Hand-over note after the visit to the solar physics consortium

They need a solar observatory spacecraft: one craft this year. It will hang 1.5 million km sunward of Earth and keep one end on the Sun for years. Nobody can service it.

**Payload.** Twelve instruments: SUMER, CDS, UVCS, EIT, LASCO, GOLF, MDI, VIRGO, SWAN, CELIAS, COSTEP and ERNE. We house them all. The first seven are solar telescopes and need at least 80 mm of clear entrance.

**Launcher**
- 1,194 mm clamp band; at most 2,050 kg fuelled.
- Stowed inside a 4.5 m circle, no taller than 4.6 m overall.
- Up to 600 mm may hang below the clamp plane, either within 1,000 mm diameter or outside 2,500 mm diameter.
- Loads: 6 g along with 2 g across on the whole craft, 10 g on equipment, 20 g on antennas.

**In flight**
- 1,500 W from sunlight, distributed at 28 V; 800 W for an hour before first sunlight.
- Opened out, no wider than 10.5 m, the length of their test rig.
- Absorb 35 N m s about each body axis and give 0.1 N m, with any one actuator dead.
- 270 m/s of velocity change.
- Earth link: 21 dBi at 2.25 GHz, up to 25° off the Sun line about both cross axes at once.

Conditions are vacuum, with full sun on one end and deep cold on the other. The customer supplies and fits the thermal blankets.

**Money.** Structure, mechanisms and housings should stay under 8 million euros. There is no series to spread tooling over.

**Our side.** A normal spacecraft house: machining, sheet work, welding, casting, composite lay-up, moulding, printing and clean assembly, in-house or at known suppliers, plus the usual catalogue of space-rated units.

---

### One end always faces the Sun

The Sun line fixes the layout. Telescopes and solar cells look forward; the Earth antenna looks back. The wings need no tracking drive, because the whole craft points. The launcher band sits at the rear, so the antenna must hang inside the adapter.

### Twelve instruments on four walls

The telescopes could stand on a deck. But a box 1,640 mm long and 250 mm deep, held at its foot, puts 981 N × 0.82 / 0.25 = 3.2 kN on its foot screws for every 10 kg at 10 g. A potted insert bears about that, by estimate. So a tower 1,320 mm square carries them flat against its walls, held at two heights or more.

LASCO, GOLF, MDI and CDS share one construction: a 12.7 mm bench, tapped bulkheads and a bent hood. UVCS and EIT are shells in ring frames. SUMER is two ribbed boxes joined by two tubes. All six telescopes other than SUMER use 100 × 3 mm barrels; the narrowest entrance is 90 mm, in GOLF's snout.

### A tube from clamp band to roof

A 1,200 mm tube stands almost directly over the band and continues up through the tower. A square frame would need a transition to the round band.

At 1,850 kg, 6 g gives 109 kN. With the mass centre taken as 1.5 m above the clamp, 2 g gives 54 kN m. In the 3.04 mm wall that is 9.5 + 15.9 = 25 MPa. Buckling of a closed tube, at 0.3 of the ideal value, starts near 64 MPa; the seams between this one's three shells have no straps, so it needs a test.

Each tube is three rolled 5052 shells, bonded and riveted into rolled 6063 rings. Decks, webs and walls are aluminium skins on honeycomb. Carbon skins would be lighter, but need lay-up tools for one craft. The mass limit leaves 200 kg, so the cost aim decides for laser-cut aluminium.

### 1,500 W from folding wings

One string of silicon cells gives 70 W when new, so 32 strings give 2,240 W. The cables pass 97% of that and the converters 92%, and ageing takes a fifth, by estimate: 2,240 × 0.97 × 0.92 × 0.8 = 1,599 W for the bus. Strings of 47 W would leave 1,074 W. The strings cover 32 × 13 × 0.178 × 0.188 = 13.9 m². The body's forward face is under 8 m², so the cells need wings.

A single panel per side would be about 3.0 m long. Folded rearward it breaks the launcher limit; folded forward, most of it stands above the body with nothing to bolt to. Each wing is therefore a 420 mm section and two 1,340 mm panels. The narrow section swings rearward and the wide panels fold beside the body, held at four points.

The hinges are milled 7075 forks and tongues on steel pins. Motors would add failures to a movement made once, so springs open them. Two springs give 0.9 N m at the end of travel and 3.6 N m at 180°. A 15 N m s/rad damper stretches a 180° fold to about 24 s. Sprung taper pins lock each fold.

The converters draw at most 34 A from the array at 50 V, so a wide panel's cable carries 7.4 A. The longest, about 8 m, loses 3% in its 1.3 mm² cores. A new panel could push 9.8 A through them; they bear 13 A, by estimate.

Before sunlight, two 40 V, 20 Ah nickel-cadmium batteries hold 1,600 Wh.

### Four wheels, so that one may die

Three wheels on the body axes lose an axis with the first failure. Four in a pyramid, 55° off the Sun line, do not.

The steel flywheel's inertia is about 0.100 kg m², so 3,600 rpm (377 rad/s) stores 37.6 N m s. With one wheel dead, two others still give 2 × 37.6 × cos 55° = 43 N m s along the Sun line, and about the same across. Torque is 2 × 0.14 × 0.574 = 0.16 N m.

At 3,600 rpm the motor's back-voltage is 26.4 V, close to the bus. The brief's 35 N m s needs only 2,900 rpm and 21.4 V.

Shaft, hub and flywheel are turned. A spun cover on an O-ring keeps thin nitrogen round the bearings.

### Fuel in one titanium ball

Cold gas at 70 s specific impulse would take about 600 kg. Hydrazine at 220 s takes 218 kg, so we carry 250 kg in a ball of 420 mm inside radius, behind a rubber diaphragm.

At 22 bar the 3.04 mm wall sees 2.2 × 421.5 / (2 × 3.04) = 152 MPa, against 275 MPa yield for grade 2 titanium. The domes are spun and welded to a laser-cut girth ring, which twelve M6 screws hold to a floor in the tube. Sixteen bought 4 N thrusters work in two branches, twelve of them on bent-sheet posts.

Each dome has a 90 mm port with a turned boss welded into it, 12 mm thick in the middle and thinned to the wall at its rim. A flat seat, 9 mm wide round a 72 mm boss, would bend: 2.2 × 45 / 2 × 9 / 2 = 223 N mm per mm, or 145 MPa on top of the 152, which is past yield. The wide boss, taken as a flat disc, sees 1.24 × 2.2 × (45 / 12)² = 38 MPa of bending and 463 / 12 = 39 MPa of pull, doubled at its bore to 154 MPa. Beside the stiff boss the wall's pull rises by up to a third, by estimate, to about 205 MPa. The flat girth ring grips the domes' rims harder: roughly 150 MPa of bending on top of the 152, past yield at the surface. Thicker rims, or a closer sum that clears these, must come before the proof test.

### A dish that must survive launch and then turn

A 0.79 m reflector at 55% efficiency gives 22.8 dBi. Its beam is about 12° wide, so fixed to the body it cannot cover 25°. Two equal actuators steer it: a 0.2 N m stepper, 100:1 strain wave reducer and separate output bearings, for 12 N m at 1°/s. Ground tests need about 10 N m, by estimate. The dish is spun aluminium; the brackets are sawn from angle.

At 20 g the dish and cradle, about 7 kg at 182 mm from the gimbal's centre, make about 250 N m. That is twenty times the drives' rating. Three pins therefore hold a welded cradle to the rear deck until the wings are open. By estimate the worst pin sees 1.16 kN, or about 1.5 kN with the elbow counted in; a bought puller bears 5 kN in shear. It pulls with 110 N, enough at a friction of 0.1 for 1.1 kN of side load.

### Boxes and heat

Electronics sit in stacks of milled trays from six standard sizes, most hung on removable panels. A sunshield stands 205 mm off the tower roof on six titanium tubes. They pass about 0.2 W/K together; aluminium ones would pass ten times that.

### Cables that twist

The yaw actuator's cables follow the pitch axis between two clips, at most 2.5 mm off it, so they twist instead of stretching. Wing cables cross each fold along its hinge line. A loom rings the service module through grommets in the webs.

### Building from the inside out

1. Rear deck, tube, tank, wheels, webs and top deck.
2. The tower, built aside, is bolted on from below while the bays are open.
3. Side panels with their boxes, then posts, gimbal, lock, dish and wings.
4. Fuel last.

For service on the ground, a side panel comes off with its boxes; on the wing sides, the wing comes off first.

### Check against the brief

- **Quantity:** met, one craft.
- **Mass:** 1,850 kg as drawn, against 2,050 kg. Open until the missing instrument parts and the customer's blankets are weighed; they share the 200 kg left.
- **Stowed size:** met. 3.97 m circle, 4.11 m tall; the feed hangs 500 mm below the clamp plane, under a dish 0.8 m across, the wings about 400 mm, outside 2.7 m diameter.
- **Clamp band:** met by the ring's lip, 1,215 mm across with a 15° ramp.
- **Span:** met, 9.5 m.
- **Power:** met when new, 1,500 W on the 28 V bus, which is all that the three array converters pass. Later years aren't shown: the aged array could give 1,599 W, but losing just over a quarter instead of a fifth would miss, so the cells' ageing and heat must be worked out from their maker's data. The hour at 800 W is met: 800 / 0.92 = 870 Wh, about half the batteries' charge.
- **Momentum and torque:** met, 43 N m s and 0.16 N m with one wheel dead.
- **Velocity change:** 313 m/s if all fuel comes out, or 281 m/s if the missing instrument parts take the whole 200 kg left; to be tested. The diaphragm must stretch to sweep the tank, and pressure falls from 22 to about 4 bar, taking thrust with it.
- **Link:** 22.8 dBi, to be tested. 25° about both axes together is met, about 17 mm clear of the mast. At 30° on both, the dish's back would touch the mast, so the drives' range ends at 25° and the hard stops stand two degrees further out. Up to there the dish's back beside the mast moves less than 16 mm more.
- **Launch, whole craft:** to be tested. The worst of twelve M8 ring screws sees 12.9 kN from the 2 g alone, at a lever of 1.32 m, or over 14 kN at the full 2,050 kg, and bending of the 10 mm flange between screws is not settled. That, and crushing of the deck's honeycomb between the rings, must be calculated first.
- **10 g on equipment:** to be tested, above all the instruments' feet and inserts.
- **20 g on antennas:** the lock's pins hold on paper, 1.5 kN against 5 kN; the pull on its posts' deck inserts is still to be worked out. The low-gain antennas' masts see 22 N m, or 6 MPa. All to be tested.
- **Telescope entrances:** met, 90 mm at the narrowest.
- **Twelve instruments:** missed in part. CELIAS, COSTEP and ERNE have boxes but no finished sensor heads, and the six telescopes with barrels have only an objective and a camera on each barrel, with no slits, gratings or filter wheels yet; SUMER has no slit either. The three need sensor housings with their own openings, SUMER a slit, and the barrels their missing optics, with cut-outs where a grating or filter wheel outgrows the 94 mm bore. All this must follow the consortium's data and stay within the 200 kg left; the room around the barrels is still to be checked.
- **Years in vacuum, sun and cold:** not shown. The consortium must say how many years; temperatures under its blankets, and lubricants to last, have to be settled before release.
- **Cost:** not costed; prices must be gathered and held against the 8 million euros before work starts. Aluminium skins, shared plate thicknesses, standard trays and sawn brackets serve it.

Two further weak spots: the tank's rims pass yield on paper and its welds are unproven, and the fault electronics so far only cut the drives; they cannot yet fly the craft alone, and how they would hold it on the Sun has to be worked out. A burst could kill whoever fuels the craft, so before release the tank must pass a proof test with water and nobody near.

The model that follows does not have the missing instrument parts or that safe mode yet; release waits for the instruments and the tank's proof test alike.

design.py (build123d, millimetres) builds the pieces and their assembly, and ends with product, the parts list, where each made piece names the folder of its shop programs. Part 1 of 5:

FILE: design.py
"""The Solar and Heliospheric Observatory: service module, instrument tower, wings and dish.

z points at the Sun, x runs along the wings, y along the Sun's polar axis.
"""
import math
from collections import namedtuple
from contextlib import contextmanager

from build123d import *



# ---- Stock and threads
SHEET, THIN, PLATE = 3.04, 1.52, 12.7
BOND = 0.1  # glue line
CLINCH_HOLE = 5.4  # for an M4 self-clinching nut
PITCH = {3: 0.5, 4: 0.7, 5: 0.8, 6: 1.0, 8: 1.25, 12: 1.75, 16: 1.5}
CLEAR = {3: 3.4, 4: 4.5, 5: 5.5, 6: 6.6, 8: 9, 12: 13}
CUTTER_R = 8.5  # inside corners of deep pockets
FRONT, RIGHT, BACK, LEFT = 0, 90, 180, 270

PANEL = 25
CORE_DENSITY, FILM_ADHESIVE, INSERT_GRAMS = 72e-6, 6e-4, 12  # g/mm3, g/mm2, g

# ---- Service module
BUS_X, BUS_Y, BUS_Z0, BUS_Z1 = 1320, 1510, 680, 1600
DECK_X, DECK_Y = BUS_X - PANEL, BUS_Y - PANEL
CORNER_X, CORNER_Y = 880, 1285
BAY_Z0, BAY_Z1 = BUS_Z0 + PANEL, BUS_Z1 - PANEL
WEB_R0, WEB_R1, WEB_SCREWS = 650, 1750, (760, 1200, 1640)
TUBE_R, SHELLS, RIVET_ANGLES, RIVET_UP = 600, 3, (20, 60, 100), 30
TUBE_PORT, TUBE_PORT_ANGLE, TUBE_PORT_UP = 60, 25, 125
RING_R, RING_FLANGE, RING_COLLAR, RING_WALL = 635, 10, 50, 6
RING_BOLT_R, RING_BOLTS, RING_BOLT_START = 621, 12, 7.5
RING = [(TUBE_R + BOND, 0), (RING_R, 0), (RING_R, RING_FLANGE), (TUBE_R + RING_WALL, RING_FLANGE), (TUBE_R + RING_WALL, RING_COLLAR), (TUBE_R + BOND, RING_COLLAR)]
# The lip takes a 1194 clamp band: 1215 across, with a 15 degree ramp.
LAUNCH_FLANGE = 12
LAUNCH_RING = [(594, 0), (RING_R, 0), (RING_R, LAUNCH_FLANGE), (603, LAUNCH_FLANGE), (603, 170), (607.5, 171.2), (607.5, 180), (594, 180)]
RADIATOR, RADIATOR_Z = (300, 300), 1290
ANTENNA_Z, MAST_D, MAST_WALL, MAST_LENGTH, ANTENNA_BOLTS = 815, 50, 2, 290, 36

# ---- Thruster posts
POST_FOOT, POST_TOP, POST_TALL, POST_SHORT = (170, 150), 90, 410, 190
POST_SHEET, POST_PLATE, POST_EAR, HEAD_HIGH, THRUSTER_GAP = 1.21, 4.76, 16, 45, 56
POST_X, POST_Y, SHORT_POST_Y = 795, 1185, 1395
REAR_THRUSTER_X = 1150

# ---- Tank and feed
TANK_R, TANK_Z, TANK_PORT, TANK_STATIONS = 420, 1200, 90, 24
GIRTH_R, GIRTH, TANK_BOLT_R, TANK_BOLTS = 485, 6.35, 465, 12
FUEL_LEVEL, MEMBRANE, DIAPHRAGM_R, GIRTH_LIP = 290, 2, 365, 355
PIPE_D, PIPE_WALL, PIPE_BEND, PIPE_UP = 6.35, 1, 20, 20
FILTER_X, VALVE_X, VALVE_Y, INLINE_LENGTH, INLINE_FOOT = 110, 290, 200, 100, 12
FILL_VALVE_AT, GAS_LINE_X, TANK_BAR, TANK_HEATER_R = (-300, 120), -530, 22, 540

# ---- Wings
WING_Z, WING_WIDTH, WING_THICK, GAP = 695, 2600, 22, 110
YOKE_LENGTH, WING_LENGTH, HINGE_Y = 420, 1340, 700
CELL, CELL_PITCH, CELL_ROWS, CELL_THICK = (178, 188), (188, 198), 13, 0.5
HINGE_LIFT, HINGE_NOSE, HINGE_FOOT, HINGE_SPAN = 22, 22, 12, (-70, 46)
BLADE, CHEEK, EAR = 10, (10.5, 20.5), (40, 46)
HINGE_SCREWS, HINGE_PIN_D, BUSH_D = (-45, 30), 10, 12
LATCH_R, LATCH_D, LATCH_TAIL, LATCH_TIP, LATCH_LIFT, LATCH_SEAT = 15, 8, 4, 2, 9, 22
COIL_WIRE, COIL_R, COIL_TURNS, COIL_PITCH, COIL_LEG, COIL_START, COIL_PRELOAD = 2.5, 9.75, 14, 2.7, 52, -62, 60
LATCH_WIRE, LATCH_COIL, LATCH_FREE, LATCH_TAPER = 0.7, 7.5, 24, 5
DAMPER_R, DAMPER_LENGTH, DAMPER_ARM = 20, 25, 7
# The launch bolts pass the folded panels where four cell fields meet.
HOLD_DOWN_Y, HOLD_DOWN_ALONG = 4.5 * CELL_PITCH[1], [WING_LENGTH / 2 + n * CELL_PITCH[0] for n in (0.5, 2.5)]
HOLD_DOWN_Z = [WING_Z - HINGE_LIFT - YOKE_LENGTH - GAP / 2 + along for along in HOLD_DOWN_ALONG]
HOLD_DOWN_SEAT, SPOOL_D, SPOOL_WALL, SPOOL_LENGTH = GAP / 2 + 2 * HINGE_LIFT, 12, 3, 2 * HINGE_LIFT - 0.4

# ---- Reaction wheels, whose Hall sensors also give their speed
WHEEL_AT, WHEEL_TILT, WHEEL_UP = (330, 1000), 55, 200
WHEEL_PLATE, WHEEL_WINDOW, WHEEL_BOLT_R, WHEEL_CHEEK_SCREW, CHEEK_FOOT_SCREW = (400, 380, 6.35), 280, 158, 140, 70
COLUMN_BOLT_R, CARTRIDGE_BOLT_R, HUB_BOLT_R, WHEEL_PLUG_R, COVER_SCREW_Z = 43, 33, 26, 120, 13
COVER_R, COVER_TOP, COVER_RISE, COVER_SHEET = 163.1, 134, 35, THIN
WHEEL_CARD, WHEEL_CARD_Z, SPOKES, SPOKE = (77, 200), 14, 6, 22

# ---- Dish and gimbal
GIMBAL_Z, ACTUATOR_LENGTH, OUTPUT_X, OUTPUT_Y, DISH_DROP = 520, 120, 85, 60, 150
ANGLE_WALL, PILOT_D = 10, 24
MOUNT_BOLT_R, TIE_R, SPLINE_BOLT_R, CUP_BOLT_R, FLANGE_BOLT_R, STOP_R, LEAD_R = 36, 38, 27, 8, 22, 33, 19
CUP_BOLTS, STOP_PIN_D = 6, 6
DISH_R, DISH_FOCUS, DISH_FLAT, DISH_LIP, DISH_STATIONS, FEED_BOLT_R, DISH_SHEET = 400, 320, 60, 12, 30, 32, 2.28
GIMBAL_RANGE, GIMBAL_RATIO = 25, 100

# ---- Launch lock: three pins point at the gimbal's centre and hold the dish, by the horns of its cradle, to the rear deck
LOCKS, LOCK_START, LOCK_R, LOCK_GAP = 3, 35, 160, 3
CRADLE_DROP, CRADLE_SIDE, CRADLE_R = DISH_DROP - PLATE, 66, 100
HORN_THICK, HORN_ROOT, HORN_TIP, HORN_KNEES = 30, (62, 92), (20, 24), (22, 70)
LOCK_PIN_D, LOCK_PLAY, LOCK_STROKE, PULLER_D, PULLER_LENGTH, PULLER_EARS = 10, 0.2, 12, 30, 35, 26

# ---- The yaw actuator's cables, clipped at both ends of their run along the pitch axis
CLIP_BORE, CLIP_UP, CLIP_WIDTH, CLIP_TAB, CLIP_REACH = 7.5, 6, 12, 2, 13
ELBOW_PORT, ELBOW_PORT_X, ELBOW_CLIP_Y = 10, 62, 42
CABLE_POST, CABLE_POST_THICK, CABLE_POST_X, CABLE_POST_CLIP = (50, 180, 45), 6.35, -65, (15, 90)  # width, height, foot

# ---- Tower
TOWER = 660
LOWER_Z, LOWER_LEFT_TOP, UPPER_Z, APRON_Z, APRON_X = (1615, 2140), 2330, (2625, 3835), 2330, (-570, 600)
FLOOR_TOPS = (1690, 2140, 2665)
SHIELD, SHIELD_Z, SHIELD_HOLE, SHIELD_POSTS = (1320, 1290), 4065, 200, (1200, 580)
HOOP_D, HOOP_WALL, HOOP_BEND, HOOP_OUT, HOOP_SPAN = 20, 2, 60, 340, 540
SPACER_D, SPACER_WALL = 25, 8

# ---- Electronics: stacks of milled trays, a card in each
Tray = namedtuple("Tray", "width height depth card")
Card = namedtuple("Card", "name length width")
DRIVE_CARD, POWER_CARD, CARD_THICK, CARD_EDGE = Card("Drive card", 100, 70), Card("Power card", 233, 160), 1.6, 5
TRAYS = {"large": Tray(400, 490, 66, POWER_CARD), "medium": Tray(312, 255, 72, POWER_CARD), "square": Tray(225, 215, 72, DRIVE_CARD),
         "flat": Tray(225, 150, 62, DRIVE_CARD), "small": Tray(183, 183, 56, DRIVE_CARD), "cube": Tray(150, 150, 62, DRIVE_CARD)}
TRAY_WALL, TRAY_FLOOR, TRAY_PAD, TRAY_BOSS, TIE_HOLE, LID, RIBBED_LID = 7, 6, 22, 6, 10, 4.76, 8
WRAP, WRAP_R, CARD_PLUG = 1, 10, 8
STACK_HOLE, STACK_HOLE_IN, MODULE_BODY = 10, 25, (200, 120, 34)
PLUG_THREAD, PLUG_LENGTH = 16, 40
NOSE, NOSE_WIDTH = [(0, -100), (15, -100), (110, 0), (110, 65), (75, 100), (0, 100)], 160  # the solar wind analyser's entrance
BATTERY_CELL, BATTERY_CELLS, BATTERY_PLATE, BATTERY_Z = (23, 76, 170), 16, (470, 220, 6.35), 1230
FUSE_AT = (100, 94)

Cup = namedtuple("Cup", "width height depth rows")
CUPS = {"SUMER preamplifier": Cup(200, 190, 40, (-53, 53)), "SUMER heater box": Cup(150, 104, 30, (-47, 47)), "LASCO filter drive": Cup(130, 120, 45, (0,)),
        "LASCO junction box": Cup(110, 135, 72, (0,)), "MDI lifting block": Cup(110, 150, 72, (-55, 55)), "Line filter": Cup(225, 56, 72, (0,)), "Sky mapper body": Cup(150, 130, 72, (0,))}
CUP_END, CUP_WALL, CUP_TOP = 16, 5, 12

# ---- Instruments in a case: a bench on four legs, bulkheads, a hood and lens barrels
Case = namedtuple("Case", "side along z width depth length stand ears frames barrels doors")
CASES = {"LASCO": Case(FRONT, 410, 2780, 405, 333, 1280, 90, (60, 900), (0, 630), ((-100, -230), (100, -230), (0, -100)), (0, 0, 180)),
         "GOLF": Case(LEFT, 330, 3050, 380, 160, 660, 33, (40, 560), (0,), ((100, -80),), ()),
         "MDI": Case(LEFT, -100, 3075, 320, 260, 760, 33, (120, 680), (0,), ((0, -150),), (180,)),
         "CDS": Case(BACK, 0, 2200, 550, 250, 1640, 10, (500, 1560), (810, 1150, 1380), ((0, -125),), (180,))}
BARREL_D, BARREL_WALL, BENCH_EAR, BENCH_SCREW_IN, HOOD_SCREW_IN = 100, 3, 18, 50, 35
CAMERA, CAMERA_FLANGE, CAMERA_SCREW, CAMERA_BACK_SCREW = (110, 110, 100), (150, 6), 65, 40
CDS_WINDOWS = ((40, 325, 2), (375, 790, 0), (850, 1030, 2), (1210, 1365, 1), (1410, 1610, 1))  # from, to, panes; 0 has a diagonal
CDS_RAIL, CDS_DRUM = 40, 220
SNOUT_SEAT, GOLF_PORTS, PORT_BOLT_R, GOLF_RADIATOR, GOLF_RADIATOR_AT = 40, (112, 293), 29, (250, 350), (35, 110)
EAVE, EAVE_AT = (220, 70), {"GOLF": -80, "MDI": 0}
MDI_RADIATOR, MDI_RADIATOR_Z, MDI_BLOCK_Z = (150, 250), (135, 600), 350
LASCO_FILTERS, LASCO_WHEEL_D, LASCO_WHEEL_AT, LASCO_JUNCTION = ((-70, 395), (-70, 145)), 100, (30, 18), (-270, 800)
STAY_LENGTH, STAY_WIDTH, STAY_ANGLE, STAY_Z, GOLF_HATCH, GOLF_HATCH_Z = 440, 36, 34, (470, 680), (110, 110), 570
PURGE_X, PURGE_D, PURGE_WALL, PURGE_BEND, PURGE_OUT, PURGE_Z = 125, 12, 1, 30, 55, (50, 1230)
DOOR_AXIS, DOOR_HALF, DOOR_GAP, DOOR_SCREWS, DOOR_RANGE, DOOR_SHEET = (-80, 28), 58, 1.5, (-45, 25), 110, 4.76

# ---- Instruments in a tube: a shell in two ring frames on a bench
Scope = namedtuple("Scope", "along z diameter length frame axis frames")
SCOPES = {"UVCS": Scope(-100, 2395, 510, 1335, 275, 280, (305, 955)), "EIT": Scope(400, 3200, 200, 430, 115, 135, (60, 330))}
SCOPE_STAND, UVCS_SNOUT, EIT_HEAD = 10, (400, 170), (260, 190, 100)

# ---- SUMER: two ribbed boxes joined by two tubes
SUMER_X, SUMER_Y, SUMER_WIDTH, SUMER_DEPTH = -310, -905, 540, 370
SUMER_ROW, SUMER_WALL, SUMER_POCKET, SUMER_RIB = 106, 16, 10, (10, 20)
SUMER_BOXES = {"lower": (2088, 4), "upper": (3450, 5)}  # foot, rows
SUMER_COLUMNS, SUMER_SIDE_COLUMNS, SUMER_SCREW_X = (8, 66), (4, 82), 198
SUMER_COVERS = {"lower": ((-1, 0), (-1, 1), (-1, 3), (1, 0)), "upper": ((-1, 0), (1, 0), (1, 2))}  # side, row
COVER, COVER_X, COVER_SCREWS, COVER_BOSS = (240, 105), 145, (120, 96), (108, 84, 60)
SUMER_CUPS = {"lower": ("SUMER preamplifier", 107, 265), "upper": ("SUMER heater box", 141, 159)}
TUBE_SECTION, TUBE_X, WEB_HOLE, WEB_PITCH, WEB_WIDTH, WEB_RIVETS = (220, 290), 140, 120, 226, 300, 290
STRUT_RISE, STRUT_OUT, STRUT_WIDE, STRUT_THICK = 240, 75, 16, 6.35
SUMER_APERTURE, SUMER_RADIATOR, SUMER_RADIATOR_Z, FOOT, FOOT_SCREW = (130, -75), (270, 165), (120, 385), (50, 6), 32

# ---- Sky mappers and small instruments
SHELF, GUSSET, ROOT_HIGH, ROOT_SCREWS, MAPPER_OUT = (195, 340), (150, 22), 200, (100, 80), 262
MAPPERS = ((FRONT, 282, 2250), (BACK, -440, 2680))
PERISCOPE_BORE, PERISCOPE_DRIVE, PERISCOPE_BOLT_R, MIRROR_ARM, MIRROR_WIDTH = 24, 45, 27, 35, 56
VIRGO, VIRGO_AT, VIRGO_TUBES, VIRGO_SCREW = (185, 140, 76), (-455, 3560), ((35, 100, 270), (-55, 50, 150)), 108
SHADE_AT, SHADE, SHADE_ARM, SHADE_THICK = (-465, 3200), (200, 100), (36, 240), 6.35
TRACKER_Z, TRACKER_AT, TRACKER_OUT, BAFFLE = (2790, 2990), -560, 120, (130, 3, 330)
HEATER, LEAD_HOLE, LINER_WALL = (80, 170), 16, 1.5

# ---- Turned pieces, as half sections: (radius, height) and a chamfer where there is a third number
def chamfered(*corners):
    points = []
    for before, here, after in zip(corners[-1:] + corners, corners, corners[1:] + corners[:1]):
        for other in (before, after) if len(here) == 3 else ():
            share = here[2] / math.dist(here[:2], other[:2])
            points.append(tuple(round(h + (o - h) * share, 3) for h, o in zip(here[:2], other[:2])))
        points += [here] * (len(here) == 2)
    return points


WHEEL_BASE = chamfered((20, 0, 0.5), (170, 0, 0.5), (170, 8, 0.5), (163, 8), (163, 18), (160.7, 18), (160.7, 22), (163, 22), (163, 26, 1), (153, 26, 0.5), (153, 6), (22, 6), (22, 4.8), (20, 4.8, 0.5))
WHEEL_COLUMN = chamfered((12, 0, 0.5), (19.98, 0, 0.5), (19.98, 6), (50, 6, 0.5), (50, 14, 0.5), (38, 14), (38, 62, 0.5), (28, 62, 0.5), (28, 26), (25, 26), (25, 14), (13.99, 14, 0.5), (13.99, 6), (12, 6))
WHEEL_CARTRIDGE = chamfered((14.01, 56, 0.5), (27.98, 56, 0.5), (27.98, 62), (38, 62, 0.5), (38, 68, 0.5), (20, 68), (20, 76, 0.5), (11, 76, 0.5), (11, 70), (14.01, 70))
WHEEL_SHAFT = chamfered((0, 6.5), (6.005, 6.5, 0.5), (6.005, 14), (8, 14, 0.3), (8, 60, 0.3), (6.005, 60), (6.005, 89, 0.5), (0, 89))
WHEEL_HUB = chamfered((5.99, 68, 0.3), (8.5, 68), (8.5, 77), (32, 77, 0.5), (32, 84, 0.5), (19.98, 84), (19.98, 90, 0.5), (5.99, 90, 0.3))
FLYWHEEL = chamfered((20, 84, 0.8), (138, 84), (138, 48, 0.5), (152, 48, 0.5), (152, 90, 2), (20, 90, 0.5))
HUB_WASHER = chamfered((3.3, 90), (10, 90), (10, 94, 0.5), (3.3, 94))
KEEPER_RING = chamfered((12.5, 56), (14.04, 56), (14.04, 59.7, 0.5), (12.5, 59.7, 0.3))
WHEEL_PLUG = chamfered((0, -2), (15, -2), (15, 0), (11.96, 0), (11.96, 5, 0.5), (0, 5))
MOTOR_HOUSING = chamfered((8, -5), (11.98, -5, 0.5), (11.98, 0), (45, 0, 0.5), (45, 46, 0.5), (25, 46, 0.5), (25, 20), (23, 20), (23, 12), (9.497, 12, 0.3), (9.497, 6), (8, 6))
MID_PLATE = chamfered((9.497, 43, 0.3), (24.98, 43, 0.5), (24.98, 46), (45, 46, 0.5), (45, 55, 0.5), (29.98, 55), (29.98, 58, 0.5), (8, 58, 0.3), (8, 52), (9.497, 52))
GEAR_HOUSING = chamfered((30, 55, 0.8), (45, 55, 0.5), (45, 106, 1), (18.49, 106, 0.5), (18.49, 99), (16.5, 99), (16.5, 95), (18.49, 95), (18.49, 88, 0.5), (30, 88))
ROTOR_SHAFT = chamfered((0, 6), (3.004, 6, 0.3), (3.004, 12), (4.5, 12, 0.3), (4.5, 46, 0.3), (3.004, 46), (3.004, 74, 0.3), (0, 74))
OUTPUT_SHAFT = chamfered((0, 88), (12.505, 88, 0.5), (12.505, 106), (14.2, 106), (14.2, 112), (40, 112, 0.5), (40, 120, 0.5), (11.98, 120), (11.98, 125, 0.5), (0, 125))
HINGE_PIN = chamfered((0, -66), (7.5, -66, 1), (7.5, -CHEEK[1]), (4.98, -CHEEK[1]), (4.98, 20.6), (4, 20.6), (4, 21.7), (4.98, 21.7), (4.98, 25, 0.5), (0, 25))
LATCH_PIN = chamfered((0, LATCH_TIP), (3.4, LATCH_TIP, 0.3), (3.98, LATCH_TIP + LATCH_TAPER), (3.98, LATCH_SEAT), (2.6, LATCH_SEAT), (2.6, EAR[0] - LATCH_LIFT), (1.95, EAR[0] - LATCH_LIFT), (1.95, EAR[1]),
                      (1.6, EAR[1]), (1.6, EAR[1] + 0.7), (1.95, EAR[1] + 0.7), (1.95, 49, 0.3), (0, 49))
TANK_BOSS = chamfered((2.5, -22), (6, -22, 0.5), (6, -12), (20, -12, 1), (45.4, -3), (44.99, 0), (2.5, 0))  # its rim is as thick as the dome's wall, and square to it
ANTENNA_FOOT = chamfered((8, 0, 0.5), (45, 0, 0.5), (45, 6, 0.5), (22.9, 6), (22.9, 30, 1), (8, 30, 0.5))
GOLF_SNOUT = chamfered((50.1, 0, 0.5), (62, 0), (62, 45), (72, 125), (72, 150), (76, 150), (76, 160, 1), (68, 160), (45, 80), (45, SNOUT_SEAT), (50.1, SNOUT_SEAT))
GOLF_PORT = chamfered((0, 0), (36, 0), (36, 5, 1), (23, 5), (23, 9, 2), (0, 9))


# ================================================================ features that many pieces share

DOWN = (Align.CENTER, Align.CENTER, Align.MAX)
UP = (Align.CENTER, Align.CENTER, Align.MIN)
SIGNS = (-1, 1)


def facing(point, z_dir, x_dir=None):
    """A place at this point whose z axis points along z_dir."""
    return Location(Plane(point, x_dir=x_dir, z_dir=z_dir))


def grid(length, width, z=0):
    return [Pos(a * length / 2, b * width / 2, z) for a in SIGNS for b in SIGNS]


def bolt_circle(radius, count, z=0, start=0, under=False):
    return [Rot(0, 0, start + 360 * k / count) * Pos(radius, 0, z) * Rot(180 * under, 0, 0) for k in range(count)]


def radial(radius, z, angles):
    return [Rot(0, 0, a) * Pos(radius, 0, z) * Rot(0, 90, 0) for a in angles]


def drilled(places, diameter, depth):
    with Locations(*places):
        Cylinder(diameter / 2, depth, align=DOWN, mode=Mode.SUBTRACT)


def tapped(places, thread, depth):
    """Blind tapped holes, with the tap drill three pitches deeper."""
    drilled(places, thread, depth)
    drilled(places, round(thread - PITCH[thread], 1), depth + 3 * PITCH[thread])


def outline(points, plane=Plane.XY):
    with BuildSketch(plane) as sketch:
        Polygon(*(points if sum(a[0] * b[1] - b[0] * a[1] for a, b in zip(points, [*points[1:], points[0]])) > 0 else points[::-1]), align=None)
    return sketch.sketch


def turned(section):
    revolve(outline(section, Plane.XZ), Axis.Z)


def beside(points, distance):
    """The line that runs this far to the right of a broken line."""
    normals = [(Vector(b) - Vector(a)).normalized().rotate(Axis.Z, -90) for a, b in zip(points, points[1:])]
    shifts = [(a + b) * (distance / (1 + a.dot(b))) for a, b in zip(normals[:1] + normals, normals + normals[-1:])]
    return [(p[0] + s.X, p[1] + s.Y) for p, s in zip(points, shifts)]


def bent(inside, thickness, plane=Plane.XY, bend=None):
    """The section of a bent sheet whose inside runs counter-clockwise through these points; the bend radius is one thickness as a rule."""
    outside, bend = beside(inside, thickness), bend or thickness
    with BuildSketch(plane) as section:
        Polygon(*outside, *inside[::-1], align=None)
        for points, radius in ((inside, bend), (outside, bend + thickness)):
            fillet([v for v in section.vertices() if any(math.dist((v.X, v.Y), p) < 1e-4 for p in points[1:-1])], radius)
    return section.sketch


def spun(mandrel, thickness):
    turned([*mandrel, *beside(mandrel, thickness)[::-1]])


def make_turned(section):
    with BuildPart() as piece:
        turned(section)
    return piece.part


def make_tube(diameter, wall, length):
    with BuildPart() as tube:
        with BuildSketch():
            Circle(diameter / 2)
            Circle(diameter / 2 - wall, mode=Mode.SUBTRACT)
        extrude(amount=length)
    return tube.part


def make_ring_plate(outer, inner, thickness, start=0):
    with BuildPart() as ring:
        with BuildSketch(Plane.XY.offset(start)):
            Circle(outer / 2)
            Circle(inner / 2, mode=Mode.SUBTRACT)
        extrude(amount=thickness)
    return ring.part


def make_plate(size, thickness, holes=(), hole=CLEAR[4], corner=4):
    with BuildPart() as plate:
        with BuildSketch():
            RectangleRounded(*size, corner)
            for spot in holes:
                with Locations(spot):
                    Circle(hole / 2, mode=Mode.SUBTRACT)
        extrude(amount=thickness)
    return plate.part


def make_rolled(radius, thickness, length, arc=359.95, rivet_rows=(), port=False):
    with BuildPart() as shell:
        revolve(outline([(radius - thickness, 0), (radius, 0), (radius, length), (radius - thickness, length)], Plane.XZ), Axis.Z, arc)
        for z in rivet_rows:
            drilled(radial(radius + 1, z, RIVET_ANGLES), 5.1, thickness + 2)
        if port:
            drilled(radial(radius + 1, TUBE_PORT_UP, [TUBE_PORT_ANGLE]), TUBE_PORT, thickness + 4)
    return shell.part


def make_bent_tube(points, diameter, wall, radius):
    with BuildPart() as tube:
        with BuildLine():
            FilletPolyline(*points, radius=radius)
        with BuildSketch(Plane(points[0], z_dir=Vector(points[1]) - Vector(points[0]))):
            Circle(diameter / 2)
            Circle(diameter / 2 - wall, mode=Mode.SUBTRACT)
        sweep()
    return tube.part


def hoop_line(span, out, sunk):
    return [(-span / 2, 0, -sunk), (-span / 2, 0, out), (span / 2, 0, out), (span / 2, 0, -sunk)]


# ================================================================ sandwich panels

Panel = namedtuple("Panel", "corners thickness skin finish cutouts")  # a cut-out is (x, y, diameter) or a list of corners


def rectangle(x0, x1, y0, y1):
    return [(x0, y0), (x1, y0), (x1, y1), (x0, y1)]


def panel_face(name, plane=Plane.XY):
    panel = PANELS[name]
    with BuildSketch(plane) as face:
        if isinstance(panel.corners, list):
            Polygon(*panel.corners, align=None)
        else:
            Circle(panel.corners / 2)
        for cutout in panel.cutouts:
            if isinstance(cutout, list):
                Polygon(*cutout, align=None, mode=Mode.SUBTRACT)
            else:
                with Locations(cutout[:2]):
                    Circle(cutout[2] / 2, mode=Mode.SUBTRACT)
    return face.sketch


def make_skin(name, half=0):
    """A panel's face sheet, the same on both sides; a deck's is in halves, to suit the laser table."""
    with BuildPart() as skin:
        with BuildSketch():
            add(panel_face(name))
            for thread in CLEAR:
                if spots := sorted({(i.at.X, i.at.Y) for i in panel_inserts(name) if i.thread == thread and abs(i.way.Z) > 0.5}):
                    with Locations(*spots):
                        Circle(CLEAR[thread] / 2, mode=Mode.SUBTRACT)
            if half:
                with Locations((half * DECK_X, 0)):
                    Rectangle(2 * DECK_X, 3 * DECK_Y, mode=Mode.INTERSECT)
        extrude(amount=PANELS[name].skin)
    return skin.part


def make_core(name):
    panel = PANELS[name]
    with BuildPart() as core:
        extrude(panel_face(name, Plane.XY.offset(panel.skin - panel.thickness)), amount=panel.thickness - 2 * panel.skin)
        sizes = {}
        for insert in panel_inserts(name):
            sizes.setdefault((insert.thread if insert.tapped else CLEAR[insert.thread], insert.depth), []).append(facing(insert.at, -insert.way))
        for (diameter, depth), places in sizes.items():
            drilled(places, diameter, depth)
    return core.part


# ================================================================ service module

def make_tube_ring():
    with BuildPart() as ring:
        turned(RING)
        drilled(bolt_circle(RING_BOLT_R, RING_BOLTS, RING_FLANGE, RING_BOLT_START), CLEAR[8], RING_FLANGE)
        drilled(bolt_circle(RING_BOLT_R, RING_BOLTS, RING_FLANGE, -RING_BOLT_START), 8, RING_FLANGE)
        drilled(radial(TUBE_R + RING_WALL, RIVET_UP, RING_RIVETS), 5.1, RING_WALL + 1)
    return ring.part


RING_RIVETS = [a + 360 * k / SHELLS for k in range(SHELLS) for a in RIVET_ANGLES]
SHELL_LENGTHS = {"Thrust tube shell": BAY_Z1 - BAY_Z0, "Tower tube shell": UPPER_Z[1] - PANEL - BUS_Z1}


def make_tube_shell(name):
    length = SHELL_LENGTHS[name]
    return make_rolled(TUBE_R, SHEET, length, 360 / SHELLS - 0.02, (RIVET_UP, length - RIVET_UP), name == "Thrust tube shell")


def make_launcher_ring():
    with BuildPart() as ring:
        turned(LAUNCH_RING)
        drilled(bolt_circle(RING_BOLT_R, RING_BOLTS, LAUNCH_FLANGE, RING_BOLT_START), CLEAR[8], LAUNCH_FLANGE)
    return ring.part


def dome_line(radius, port):
    """A half ball from its port to its rim, by the mandrel's stations."""
    first = math.asin(port / radius)
    turns = [first + (math.pi / 2 - first) * k / TANK_STATIONS for k in range(TANK_STATIONS + 1)]
    return [(radius * math.sin(a), -radius * math.cos(a)) for a in turns]


DOME = dome_line(TANK_R, TANK_PORT / 2)
DOME = [*DOME[:-1], (TANK_R, -5), (TANK_R, 0)]
POLE = -DOME[0][1] + GIRTH / 2


def make_tank_dome():
    with BuildPart() as dome:
        spun(DOME, SHEET)
    return dome.part


def make_girth_ring():
    with BuildPart() as ring:
        with BuildSketch():
            Circle(GIRTH_R)
            Circle(GIRTH_LIP, mode=Mode.SUBTRACT)
            with PolarLocations(TANK_BOLT_R, TANK_BOLTS):
                Circle(CLEAR[6] / 2, mode=Mode.SUBTRACT)
        extrude(amount=GIRTH)
    return ring.part


def diaphragm_line(inset):
    """The diaphragm of a full tank, bulging upward from the girth ring's lip, well away from the weld."""
    radius, top = DIAPHRAGM_R - inset, FUEL_LEVEL - inset
    return [*((math.sqrt(radius ** 2 - z ** 2), GIRTH / 2 + z) for z in (top * k / 10 for k in range(11))), (0, GIRTH / 2 + top)]


def make_diaphragm():
    return make_turned([*diaphragm_line(0), *diaphragm_line(MEMBRANE)[::-1]])


def make_hydrazine():
    lower = [(r, z - GIRTH / 2 - BOND) for r, z in beside(DOME, -0.3)]
    return make_turned([(0, lower[0][1]), *lower, (GIRTH_LIP - BOND, -GIRTH / 2 - BOND), (GIRTH_LIP - BOND, GIRTH / 2 + 1), *diaphragm_line(MEMBRANE + 0.5)[1:]])


PIPE_Z = BAY_Z0 + PIPE_UP
OUTLET_PIPE = [(0, 0, TANK_Z - POLE + TANK_BOSS[0][1]), (0, 0, PIPE_Z), (FILTER_X - INLINE_LENGTH / 2, 0, PIPE_Z)]
BRANCH_PIPE = [(0, 10, 0), (0, VALVE_Y, 0), (VALVE_X - FILTER_X - INLINE_LENGTH / 2 - 40, VALVE_Y, 0)]


def post_frustum(height, inset):
    """A post's outside, moved in by inset, with its four edges rounded."""
    with BuildPart() as frustum:
        for width, plane, mode in zip(POST_FOOT, (Plane.XZ, Plane.YZ), (Mode.ADD, Mode.INTERSECT)):
            lean = (width - POST_TOP) / 2 / height
            half = lambda z: width / 2 - lean * z - inset * math.hypot(1, lean)
            extrude(outline([(s * half(z), z) for s, z in ((-1, -10), (1, -10), (1, height + 10), (-1, height + 10))], plane), amount=POST_FOOT[0], both=True, mode=mode)
        fillet([e for e in frustum.edges() if e.bounding_box().size.Z > 1], 2 * POST_SHEET - inset)
    return frustum.part


def make_post_half(height):
    outside, inside = post_frustum(height, 0), post_frustum(height, POST_SHEET)
    with BuildPart() as half:
        add(outside)
        add(inside, mode=Mode.SUBTRACT)
        Box(2 * POST_FOOT[0], POST_FOOT[1], height, align=(Align.CENTER, Align.MIN, Align.MIN), mode=Mode.INTERSECT)
    return half.part


POST_SCREWS = grid(POST_FOOT[0] + POST_EAR + 4, POST_FOOT[1] - 30, POST_PLATE)


def make_post_foot():
    with BuildPart() as foot:
        with BuildSketch():
            RectangleRounded(POST_FOOT[0] + 2 * POST_EAR + 8, POST_FOOT[1] + 12, 6)
            Circle(50, mode=Mode.SUBTRACT)
        extrude(amount=POST_PLATE)
        drilled(POST_SCREWS, CLEAR[5], POST_PLATE)
    return foot.part


THRUSTER_SEATS = [facing((s * THRUSTER_GAP / 2, POST_TOP / 2 + 3, HEAD_HIGH / 2), (0, 1, 0)) for s in SIGNS]


def make_post_head():
    with BuildPart() as head:
        with BuildSketch():
            RectangleRounded(POST_TOP + 6, POST_TOP + 6, 4)
        extrude(amount=HEAD_HIGH)
        with BuildSketch():
            RectangleRounded(POST_TOP - 10, POST_TOP - 18, CUTTER_R)
        extrude(amount=HEAD_HIGH - 5, mode=Mode.SUBTRACT)
        drilled(THRUSTER_SEATS, 12, 13)
    return head.part


def make_antenna_foot():
    with BuildPart() as foot:
        turned(ANTENNA_FOOT)
        drilled(bolt_circle(ANTENNA_BOLTS, 4, 6, 45), CLEAR[5], 6)
    return foot.part


STACK_LENGTH = BATTERY_CELL[0] * BATTERY_CELLS
BATTERY_END_SCREWS = [(s * (STACK_LENGTH + PLATE) / 2, t * 50) for s in SIGNS for t in SIGNS]
BATTERY_FEET = [(s * (BATTERY_PLATE[0] / 2 - 15), t * (BATTERY_PLATE[1] / 2 - 15)) for s in SIGNS for t in SIGNS]
TIE_ROD_AT = [(s * (BATTERY_CELL[1] + 10), BATTERY_CELL[2] - 30) for s in SIGNS]


def make_battery_plate():
    with BuildPart() as plate:
        with BuildSketch():
            RectangleRounded(*BATTERY_PLATE[:2], 8)
        extrude(amount=BATTERY_PLATE[2])
        drilled([Pos(x, y, BATTERY_PLATE[2]) for x, y in BATTERY_END_SCREWS + BATTERY_FEET], CLEAR[6], BATTERY_PLATE[2])
        drilled([Pos(FUSE_AT[0] + s * UNIT_EARS["Battery fuse"], FUSE_AT[1], BATTERY_PLATE[2]) for s in SIGNS], 5, BATTERY_PLATE[2])
    return plate.part


def make_battery_end():
    with BuildPart() as end:
        with BuildSketch():
            with Locations((0, BATTERY_CELL[2] / 2)):
                RectangleRounded(2 * BATTERY_CELL[1] + 48, BATTERY_CELL[2], 6)
        extrude(amount=PLATE)
        drilled([Pos(x, y, PLATE) for x, y in TIE_ROD_AT], CLEAR[6], PLATE)
        tapped([facing((y, 0, PLATE / 2), (0, -1, 0)) for _, y in BATTERY_END_SCREWS[:2]], 6, 16)
    return end.part


# ================================================================ wings

FOOT_BACK, FOOT_FACE = GAP / 2, GAP / 2 - HINGE_FOOT
FOOT_LOW, FOOT_TOP = -HINGE_LIFT - WING_THICK / 2, -HINGE_LIFT + WING_THICK / 2


def hinge_foot(side):
    with Locations((side * (FOOT_BACK + FOOT_FACE) / 2, sum(HINGE_SPAN) / 2, -HINGE_LIFT)):
        Box(HINGE_FOOT, HINGE_SPAN[1] - HINGE_SPAN[0], WING_THICK)
    tapped([damper_seat(side)], 5, 11)


def damper_seat(side, out=0):
    return facing((side * (FOOT_BACK + FOOT_FACE) / 2, HINGE_SPAN[0] - out, -HINGE_LIFT), (0, -1, 0))


def hinge_screws(side):
    return [facing((side * FOOT_FACE, y, -HINGE_LIFT), (-side, 0, 0)) for y in HINGE_SCREWS]


def hinge_fin(y, corners, blend=False):
    """A fin round the hinge line: straight sides from the corners onto the round nose."""
    def touch(point, turn):
        angle = math.atan2(point[1], point[0]) + turn * math.acos(HINGE_NOSE / math.hypot(*point))
        return HINGE_NOSE * math.cos(angle), HINGE_NOSE * math.sin(angle)
    with BuildSketch(Plane.XZ.offset(-y)) as fin:
        Circle(HINGE_NOSE)
        Polygon(touch(corners[0], -1), *corners, touch(corners[-1], 1), (0, 0), align=None)
        if blend:
            fillet(fin.vertices().sort_by_distance(corners[0])[0], CUTTER_R)
    return fin.sketch


def make_hinge_fork():
    corners = [(5 - FOOT_FACE, FOOT_TOP), (-FOOT_FACE, FOOT_TOP), (-FOOT_FACE, FOOT_LOW), (2 - FOOT_FACE, FOOT_LOW)]
    with BuildPart() as fork:
        extrude(hinge_fin(EAR[1], corners, True), amount=EAR[1] - EAR[0])
        with Locations((-LATCH_R + 2 * LATCH_TAIL, 0, 0)):
            Box(GAP, GAP, GAP, align=(Align.MIN, Align.CENTER, Align.CENTER), mode=Mode.SUBTRACT)
        for y in (-CHEEK[0], CHEEK[1]):
            extrude(hinge_fin(y, corners, True), amount=CHEEK[1] - CHEEK[0])
        hinge_foot(-1)
        drilled(hinge_screws(-1), CLEAR[5], HINGE_FOOT)
        drilled([facing((0, -CHEEK[1], 0), (0, -1, 0))], HINGE_PIN_D, 2 * CHEEK[1])
        drilled([facing((-LATCH_R, -CHEEK[1], 0), (0, -1, 0))], LATCH_D, 2 * CHEEK[1])
        drilled([facing((-LATCH_R, EAR[1], 0), (0, 1, 0))], LATCH_TAIL + 0.3, EAR[1] - EAR[0])
    return fork.part


def make_hinge_tongue():
    """Its heel meets the fork's foot when the wing is flat."""
    with BuildPart() as tongue:
        extrude(hinge_fin(BLADE, [(-FOOT_FACE, FOOT_LOW + 8), (-FOOT_FACE, FOOT_LOW), (FOOT_BACK, FOOT_LOW), (FOOT_BACK, FOOT_TOP)]), amount=2 * BLADE)
        hinge_foot(1)
        drilled(hinge_screws(1), CLEAR[5], HINGE_FOOT)
        drilled([facing((0, BLADE, 0), (0, 1, 0))], BUSH_D, 2 * BLADE)
        drilled([facing((-LATCH_R, BLADE, 0), (0, 1, 0))], LATCH_D, 2 * BLADE)
    return tongue.part


COIL_LENGTH = COIL_TURNS * COIL_PITCH


def make_hinge_spring():
    with BuildPart() as spring:
        with BuildSketch(Plane.XZ.offset(-COIL_START + COIL_WIRE / 2)):
            Circle(COIL_R + COIL_WIRE / 2)
            Circle(COIL_R - COIL_WIRE / 2, mode=Mode.SUBTRACT)
        extrude(amount=-COIL_LENGTH - COIL_WIRE)
        for side, y in ((1, COIL_START), (-1, COIL_START + COIL_LENGTH)):
            with Locations(facing((side * 2, y, -COIL_R), (side, 0, 0))):
                Cylinder(COIL_WIRE / 2 - 0.01, COIL_LEG - 2, align=UP)
    return spring.part


def make_cell_string():
    with BuildPart() as string:
        with BuildSketch():
            with GridLocations(0, CELL_PITCH[1], 1, CELL_ROWS):
                Rectangle(*CELL)
            Rectangle(2, CELL_PITCH[1] * (CELL_ROWS - 1))
        extrude(amount=CELL_THICK)
    return string.part


# ================================================================ reaction wheel

COVER_SCREWS_ROUND = range(0, 360, 60)
# The cover is a drum with a coned top that stands on the base's ledge: on the ground it bears the air's pressure against an eighth of an atmosphere of nitrogen.
COVER_LINE = [(0, 0), (45, 0), *((COVER_R - 8 + 8 * math.sin(math.radians(a)), COVER_RISE + 8 - 8 * math.cos(math.radians(a))) for a in range(18, 91, 18)), (COVER_R, COVER_TOP - 8)]
WHEEL_PLUG_AT, PURGE_VALVE_AT = bolt_circle(WHEEL_PLUG_R, 2, 0, 90, True)


def make_wheel_base():
    with BuildPart() as base:
        turned(WHEEL_BASE)
        drilled(bolt_circle(COLUMN_BOLT_R, 4, 0, 0, True), CLEAR[4], 6)
        tapped(bolt_circle(WHEEL_BOLT_R, 6, 0, 30, True), 5, 11)
        tapped(radial(163, COVER_SCREW_Z, COVER_SCREWS_ROUND), 3, 6)
        drilled([WHEEL_PLUG_AT], PLUG_THREAD, 6)
        drilled([PURGE_VALVE_AT], 5, 6)
    return base.part


def make_wheel_column():
    with BuildPart() as column:
        turned(WHEEL_COLUMN)
        drilled(bolt_circle(COLUMN_BOLT_R, 4, WHEEL_CARD_Z), 4, 8)
        drilled(bolt_circle(COLUMN_BOLT_R + 1, 4, WHEEL_CARD_Z, 45), 3, 8)
        tapped(bolt_circle(CARTRIDGE_BOLT_R, 4, 62), 4, 8)
        drilled(radial(38, 21, [90]), 6, 15)
    return column.part


def make_wheel_cartridge():
    with BuildPart() as cartridge:
        turned(WHEEL_CARTRIDGE)
        drilled(bolt_circle(CARTRIDGE_BOLT_R, 4, 68), CLEAR[4], 6)
    return cartridge.part


def make_wheel_shaft():
    with BuildPart() as shaft:
        turned(WHEEL_SHAFT)
        tapped([Pos(0, 0, 89)], 6, 13)
    return shaft.part


def make_wheel_hub():
    with BuildPart() as hub:
        turned(WHEEL_HUB)
        drilled(bolt_circle(HUB_BOLT_R, SPOKES, 84), 4, 7)
    return hub.part


def make_flywheel():
    with BuildPart() as wheel:
        turned(FLYWHEEL)
        with BuildSketch(Plane.XY.offset(90)) as windows:
            Circle(132)
            Circle(42, mode=Mode.SUBTRACT)
            with PolarLocations(75, SPOKES):
                Rectangle(150, SPOKE, mode=Mode.SUBTRACT)
            fillet(windows.vertices(), 7)
        extrude(amount=-6, mode=Mode.SUBTRACT)
        drilled(bolt_circle(HUB_BOLT_R, SPOKES, 90), CLEAR[4], 6)
    return wheel.part


def make_wheel_cover():
    with BuildPart() as cover:
        spun(COVER_LINE, COVER_SHEET)
        drilled(radial(COVER_R + COVER_SHEET, COVER_TOP - COVER_SCREW_Z, COVER_SCREWS_ROUND), CLEAR[3], 2)
    return cover.part


WHEEL_CARD_HOLES = bolt_circle(COLUMN_BOLT_R + 1, 4, CARD_THICK, 45)


def make_wheel_card():
    with BuildPart() as card:
        with BuildSketch():
            Circle(WHEEL_CARD[1] / 2)
            Circle(WHEEL_CARD[0] / 2, mode=Mode.SUBTRACT)
        extrude(amount=CARD_THICK)
        drilled(WHEEL_CARD_HOLES, 3.2, CARD_THICK)
    return card.part


WHEEL_CHEEK_X = WHEEL_PLATE[0] / 2 - PLATE
WHEEL_PLATE_SCREWS = grid(2 * WHEEL_CHEEK_X, 2 * WHEEL_CHEEK_SCREW)


def make_wheel_plate():
    with BuildPart() as plate:
        with BuildSketch():
            RectangleRounded(*WHEEL_PLATE[:2], 10)
            Circle(WHEEL_WINDOW / 2, mode=Mode.SUBTRACT)
        extrude(amount=-WHEEL_PLATE[2])
        drilled(bolt_circle(WHEEL_BOLT_R, 6, 0, 30) + WHEEL_PLATE_SCREWS, CLEAR[5], WHEEL_PLATE[2])
    return plate.part


def make_wheel_cheek():
    """In its own plane: x along the deck, y up, the wheel plate's middle over the origin."""
    slope = Vector(1, 0).rotate(Axis.Z, WHEEL_TILT)
    low, high = (Vector(0, WHEEL_UP) + slope * s * WHEEL_PLATE[1] / 2 for s in SIGNS)
    with BuildPart() as cheek:
        with BuildSketch():
            Polygon((low.X, 0), (high.X, 0), high, low, align=None)
            with Locations((35, 105)):
                Circle(50, mode=Mode.SUBTRACT)
        extrude(amount=PLATE / 2, both=True)
        tapped([facing(Vector(0, WHEEL_UP) + slope * s * WHEEL_CHEEK_SCREW, slope.rotate(Axis.Z, 90)) for s in SIGNS], 5, 12)
        tapped([facing((s * CHEEK_FOOT_SCREW, 0, 0), (0, -1, 0)) for s in SIGNS], 6, 13)
    return cheek.part


# ================================================================ gimbal and dish

def make_motor_housing():
    with BuildPart() as housing:
        turned(MOTOR_HOUSING)
        drilled(bolt_circle(TIE_R, 4, 0, 0, True), CLEAR[4], 46)
        drilled(bolt_circle(TIE_R, 4, 0, 0, True), 8, 10)
        tapped(bolt_circle(MOUNT_BOLT_R, 4, 0, 45, True), 5, 12)
        drilled([Pos(LEAD_R, 0, 12)], 6, 12)
    return housing.part


def make_mid_plate():
    with BuildPart() as plate:
        turned(MID_PLATE)
        drilled(bolt_circle(TIE_R, 4, 55), CLEAR[4], 9)
        tapped(bolt_circle(SPLINE_BOLT_R, 4, 58, 45), 3, 6)
    return plate.part


def make_gear_housing():
    with BuildPart() as housing:
        turned(GEAR_HOUSING)
        tapped(bolt_circle(TIE_R, 4, 55, 0, True), 4, 12)
        drilled([Pos(STOP_R, 0, 106)], STOP_PIN_D, 8)
    return housing.part


def make_output_shaft():
    """The slot and its pin are the hard stops, two degrees past the controller's range."""
    with BuildPart() as shaft:
        turned(OUTPUT_SHAFT)
        with BuildSketch(Plane.XY.offset(112)):
            SlotArc(CenterArc((0, 0), STOP_R, -GIMBAL_RANGE, 2 * GIMBAL_RANGE, mode=Mode.PRIVATE), STOP_PIN_D + 2.5)
        extrude(amount=8, mode=Mode.SUBTRACT)
        drilled(bolt_circle(FLANGE_BOLT_R, 4, ACTUATOR_LENGTH, 45), 5, 8)
        tapped(bolt_circle(CUP_BOLT_R, CUP_BOLTS, 88, 0, True), 4, 8)
    return shaft.part


Bracket = namedtuple("Bracket", "width long short long_at short_at long_face short_face")
BRACKETS = {"Gimbal mast": Bracket(100, BUS_Z0 - GIMBAL_Z + 50, 100, BUS_Z0 - GIMBAL_Z, 58, "motor", "deck"),
            "Gimbal elbow": Bracket(100, OUTPUT_Y + ACTUATOR_LENGTH + ANGLE_WALL + 40, OUTPUT_X + 50, OUTPUT_Y + ACTUATOR_LENGTH + ANGLE_WALL, OUTPUT_X, "output", "motor"),
            "Dish arm": Bracket(70, DISH_DROP + 25, OUTPUT_Y + 45, CRADLE_DROP, OUTPUT_Y, "output", "dish"),
            "Lock post": Bracket(90, BUS_Z0 - GIMBAL_Z + 20, 100, BUS_Z0 - GIMBAL_Z, 58, "puller", "deck")}
FACE_HOLES = {"motor": (PILOT_D, MOUNT_BOLT_R), "output": (PILOT_D, FLANGE_BOLT_R), "dish": (16, FEED_BOLT_R), "deck": (0, 38), "puller": (PILOT_D, PULLER_EARS)}
CLIP_SCREW = Pos(CLIP_REACH, 0, CLIP_TAB)
ELBOW_CLIP = facing((BRACKETS["Gimbal elbow"].long_at - ELBOW_CLIP_Y, ANGLE_WALL, 0), (0, 1, 0), (0, 0, -1))
ELBOW_PORT_AT = facing((ANGLE_WALL, OUTPUT_X - ELBOW_PORT_X, 0), (-1, 0, 0))
LOCK_POST_FOOT = facing((ANGLE_WALL, BRACKETS["Lock post"].short_at, 0), (1, 0, 0), (0, 0, 1))


def make_gimbal_bracket(name):
    """A length of angle: the long leg along x, the short one along y."""
    size = BRACKETS[name]
    with BuildPart() as bracket:
        with BuildSketch():
            Rectangle(size.long, ANGLE_WALL, align=Align.MIN)
            Rectangle(ANGLE_WALL, size.short, align=Align.MIN)
        extrude(amount=size.width / 2, both=True)
        for face, place in ((size.long_face, facing((size.long_at, 0, 0), (0, -1, 0), (0, 0, 1))), (size.short_face, facing((0, size.short_at, 0), (-1, 0, 0), (0, 0, 1)))):
            pilot, bolt_r = FACE_HOLES[face]
            if face == "puller":
                drilled([place * p for p in bolt_circle(bolt_r, 2)], 5, ANGLE_WALL)
                drilled([LOCK_POST_FOOT], LEAD_HOLE, ANGLE_WALL)
            else:
                drilled([place * p for p in bolt_circle(bolt_r, 4, 0, 45)], CLEAR[5], ANGLE_WALL)
            if pilot:
                drilled([place], pilot, ANGLE_WALL)
            if face == "motor":
                drilled([place * Pos(LEAD_R, 0, 0)], 8, ANGLE_WALL)
        if name == "Gimbal elbow":
            drilled([ELBOW_PORT_AT * Pos(0, 0, ANGLE_WALL)], ELBOW_PORT, ANGLE_WALL)
            drilled([ELBOW_CLIP * CLIP_SCREW], 4, CLIP_TAB + ANGLE_WALL)
    return bracket.part


def make_cradle_plate():
    """It lies between the dish arm and the dish, and backs the dish's flat."""
    with BuildPart() as plate:
        with BuildSketch():
            RegularPolygon(CRADLE_SIDE, LOCKS, major_radius=False, rotation=LOCK_START)
            Circle(CRADLE_R, mode=Mode.INTERSECT)
            Circle(FACE_HOLES["dish"][0] / 2, mode=Mode.SUBTRACT)
        extrude(amount=PLATE)
        drilled(bolt_circle(FEED_BOLT_R, 4, PLATE, 45), CLEAR[5], PLATE)
    return plate.part


HORN_BORE = radial(LOCK_R, 0, [0])[0]

def make_cradle_horn():
    """Its origin is the gimbal's centre; its tip keeps inside the ball that the lock posts stand round, so it passes them at every tilt."""
    back, half = LOCK_R - HORN_TIP[0], HORN_TIP[1] / 2
    with BuildPart() as horn:
        with BuildSketch(Plane.XZ) as side:
            Polygon(*((r, -CRADLE_DROP) for r in HORN_ROOT), (back, -HORN_KNEES[1]), (LOCK_R, -half), (LOCK_R, half), (back, half), (back, -HORN_KNEES[0]), align=None)
            fillet([v for v in side.vertices() if -CRADLE_DROP + 1 < v.Y < -half - 1], CUTTER_R)
        extrude(amount=HORN_THICK / 2, both=True)
        drilled([HORN_BORE], BUSH_D, HORN_TIP[0])
    return horn.part


CABLE_POST_SCREWS = [Pos(s * CABLE_POST_CLIP[0], 10 - CABLE_POST[2], -CABLE_POST_THICK) * Rot(180, 0, 0) for s in SIGNS]
CABLE_POST_CLIPS = [facing((CABLE_POST_CLIP[0], 0, GIMBAL_Z - BUS_Z0), (0, 1, 0), (0, 0, 1)), facing((-CABLE_POST_CLIP[0], 0, -CABLE_POST_CLIP[1]), (0, 1, 0), (1, 0, 0))]


def make_cable_post():
    """It hangs from the rear deck, and holds the fixed end of the cables' run on the pitch axis."""
    (width, height, foot), thick = CABLE_POST, CABLE_POST_THICK
    with BuildPart() as post:
        extrude(bent([(-thick, -height), (-thick, -thick), (-foot, -thick)], thick, Plane.YZ, 10), amount=width / 2, both=True)
        drilled(CABLE_POST_SCREWS, CLEAR[5], thick)
        drilled([clip * CLIP_SCREW for clip in CABLE_POST_CLIPS], 4, CLIP_TAB + thick)
    return post.part


DISH_LINE = [(r, (r * r - DISH_FLAT ** 2) / (4 * DISH_FOCUS)) for r in (DISH_FLAT + (DISH_R - 5 - DISH_FLAT) * k / DISH_STATIONS for k in range(DISH_STATIONS + 1))]
DISH_LINE = [(8, 0), *DISH_LINE, (DISH_R - 1.5, DISH_LINE[-1][1] + 3.5), (DISH_R, DISH_LINE[-1][1] + 8), (DISH_R, DISH_LINE[-1][1] + DISH_LIP + 8)]


def make_dish():
    with BuildPart() as dish:
        spun(DISH_LINE, DISH_SHEET)
        drilled(bolt_circle(FEED_BOLT_R, 4, 0, 45), CLEAR[5], DISH_SHEET)
    return dish.part


# ================================================================ electronics

def tie_bolts(tray, z):
    return grid(tray.width - TRAY_PAD, tray.height - TRAY_PAD, z)


def card_screws(card, z):
    return grid(card.length - 2 * CARD_EDGE, card.width - 2 * CARD_EDGE, z)


def card_posts(card, z):
    """Posts that back the long card's socket."""
    return [Pos(x, card.width / 2 - CARD_PLUG, z) for x in (-26, 26)] if card == POWER_CARD else []


def plug_seat(tray):
    return facing((0, tray.height / 2, tray.depth / 2 + 5), (0, 1, 0))


def make_tray(size):
    tray = TRAYS[size]
    with BuildPart() as frame:
        with BuildSketch():
            RectangleRounded(tray.width, tray.height, 4)
        extrude(amount=tray.depth)
        with BuildSketch(Plane.XY.offset(TRAY_FLOOR)) as pocket:
            Rectangle(tray.width - 2 * TRAY_WALL, tray.height - 2 * TRAY_PAD)
            Rectangle(tray.width - 2 * TRAY_PAD, tray.height - 2 * TRAY_WALL)
            fillet([v for v in pocket.vertices() if max(abs(v.X) - tray.width / 2, abs(v.Y) - tray.height / 2) > -TRAY_WALL - 1], CUTTER_R)
        extrude(amount=tray.depth, mode=Mode.SUBTRACT)
        with Locations(*card_screws(tray.card, TRAY_FLOOR), *card_posts(tray.card, TRAY_FLOOR)):
            Cylinder(4, TRAY_BOSS, align=UP)
        tapped(card_screws(tray.card, TRAY_FLOOR + TRAY_BOSS), 3, 7.5)
        drilled(tie_bolts(tray, tray.depth), TIE_HOLE, tray.depth)
        drilled([plug_seat(tray)], PLUG_THREAD, TRAY_WALL)
        drilled([Pos(0, tray.height / 2 - STACK_HOLE_IN, TRAY_FLOOR)], STACK_HOLE, TRAY_FLOOR)
    return frame.part


def lid_thickness(size):
    return RIBBED_LID if size == "medium" else LID


def make_lid(size):
    tray, thickness = TRAYS[size], lid_thickness(size)
    with BuildPart() as lid:
        with BuildSketch():
            RectangleRounded(tray.width, tray.height, 4)
        extrude(amount=thickness)
        if thickness == RIBBED_LID:
            pitch = (tray.width - 24) / 3, (tray.height - 20) / 2
            with BuildSketch(Plane.XY.offset(thickness)):
                with GridLocations(*pitch, 3, 2):
                    RectangleRounded(pitch[0] - 9, pitch[1] - 9, CUTTER_R)
            extrude(amount=-5, mode=Mode.SUBTRACT)
        drilled(tie_bolts(tray, thickness), CLEAR[6], thickness)
    return lid.part


def make_card(card):
    with BuildPart() as board:
        Box(card.length, card.width, CARD_THICK, align=UP)
        drilled(card_screws(card, CARD_THICK), 3.2, CARD_THICK)
    return board.part


def cup_screws(name, z=None):
    cup = CUPS[name]
    return [Pos(s * (cup.width - CUP_END) / 2, y, cup.depth - CUP_SINK[name] if z is None else z) for s in SIGNS for y in cup.rows]


CUP_SINK = {name: cup.depth - 24 for name, cup in CUPS.items()}  # the screws sit in counterbores, all of one length


def make_cup(name):
    cup = CUPS[name]
    with BuildPart() as body:
        with BuildSketch():
            RectangleRounded(cup.width, cup.height, 4)
        extrude(amount=cup.depth)
        with BuildSketch():
            RectangleRounded(cup.width - 2 * CUP_END, cup.height - 2 * CUP_WALL, CUTTER_R)
        extrude(amount=cup.depth - CUP_TOP, mode=Mode.SUBTRACT)
        drilled(cup_screws(name), CLEAR[4], cup.depth)
        drilled(cup_screws(name, cup.depth), 8, CUP_SINK[name])
        if name == "Sky mapper body":
            drilled([Pos(0, 0, cup.depth)], PERISCOPE_BORE, CUP_TOP)
            drilled(bolt_circle(PERISCOPE_BOLT_R, 2, cup.depth, 90), CLEAR[4], CUP_TOP)
        if name == "LASCO filter drive":
            drilled([Pos(*LASCO_WHEEL_AT, cup.depth)], 4, CUP_TOP)
    return body.part


def make_wrap(tray, trays):
    x, top = tray.width / 2 + BOND, trays * tray.depth + LID + WRAP_R
    with BuildPart() as wrap:
        extrude(bent([(x, 10), (x, top), (-x, top), (-x, 10)], WRAP, Plane.XZ, WRAP_R), amount=tray.height / 2 + WRAP_R, both=True)
    return wrap.part


def make_nose_cheek():
    with BuildPart() as cheek:
        extrude(outline(NOSE), amount=SHEET)
    return cheek.part


def make_nose_wrap():
    with BuildPart() as wrap:
        extrude(bent(beside(NOSE, -SHEET - 2), SHEET), amount=NOSE_WIDTH / 2, both=True)
    return wrap.part


# ================================================================ instruments in a case: x along the panel, -y out from it, z up

def bulkhead_heights(case):
    return [*case.frames, case.length - PLATE]


def hood_screws(case, z, inset=0):
    side = case.width / 2 - inset
    return ([facing((s * side, y, z), (s, 0, 0)) for s in SIGNS for y in (-20, HOOD_SCREW_IN - case.depth)]
            + [facing((s * (case.width / 2 - HOOD_SCREW_IN), inset - case.depth, z), (0, -1, 0)) for s in SIGNS])


def bench_screws(width, z, y):
    return [facing((s * (width / 2 - BENCH_SCREW_IN), y, z), (0, 1, 0)) for s in SIGNS]


def on_hood(case, x, z):
    return facing((x, -case.depth, z), (0, -1, 0), (1, 0, 0))


def on_hood_side(case, y, z):
    return facing((case.width / 2, y, z), (1, 0, 0), (0, 1, 0))


def door_places(case):
    return [Pos(x, y, 0) * Rot(0, 0, turn) for (x, y), turn in zip(case.barrels, case.doors)]


def door_screws(z):
    return [Pos(x, DOOR_AXIS[0], z) * Rot(180, 0, 0) for x in DOOR_SCREWS]


def camera_screws(z, apart=CAMERA_SCREW):
    return bolt_circle(apart, 2, z, 0, True)


def eave_screws(name, z):
    return [Pos(EAVE_AT[name] + s * 80, 15 - CASES[name].depth, z) for s in SIGNS]


def make_bench(width, low, high, ears, frames, windows=()):
    with BuildPart() as bench:
        with BuildSketch(Plane.XZ):
            with Locations((0, (low + high) / 2)):
                Rectangle(width, high - low)
            with Locations(*((0, z) for z in ears)):
                RectangleRounded(width + 4 * BENCH_EAR, 2 * BENCH_EAR + 4, 8)
            for z0, z1 in windows:
                with Locations((0, (z0 + z1) / 2)):
                    RectangleRounded(width - 2 * CDS_RAIL, z1 - z0, 15, mode=Mode.SUBTRACT)
        extrude(amount=-PLATE)
        drilled([facing((s * (width / 2 + BENCH_EAR), 0, z), (0, -1, 0)) for s in SIGNS for z in ears], CLEAR[6], PLATE)
        drilled([p for z in frames for p in bench_screws(width, z + PLATE / 2, PLATE)], CLEAR[5], PLATE)
    return bench.part


def make_case_bench(name):
    case = CASES[name]
    windows = [(z0, z1) for z0, z1, _ in CDS_WINDOWS[:2]] if name == "CDS" else ()
    return make_bench(case.width, 0, case.length, case.ears, bulkhead_heights(case), windows)
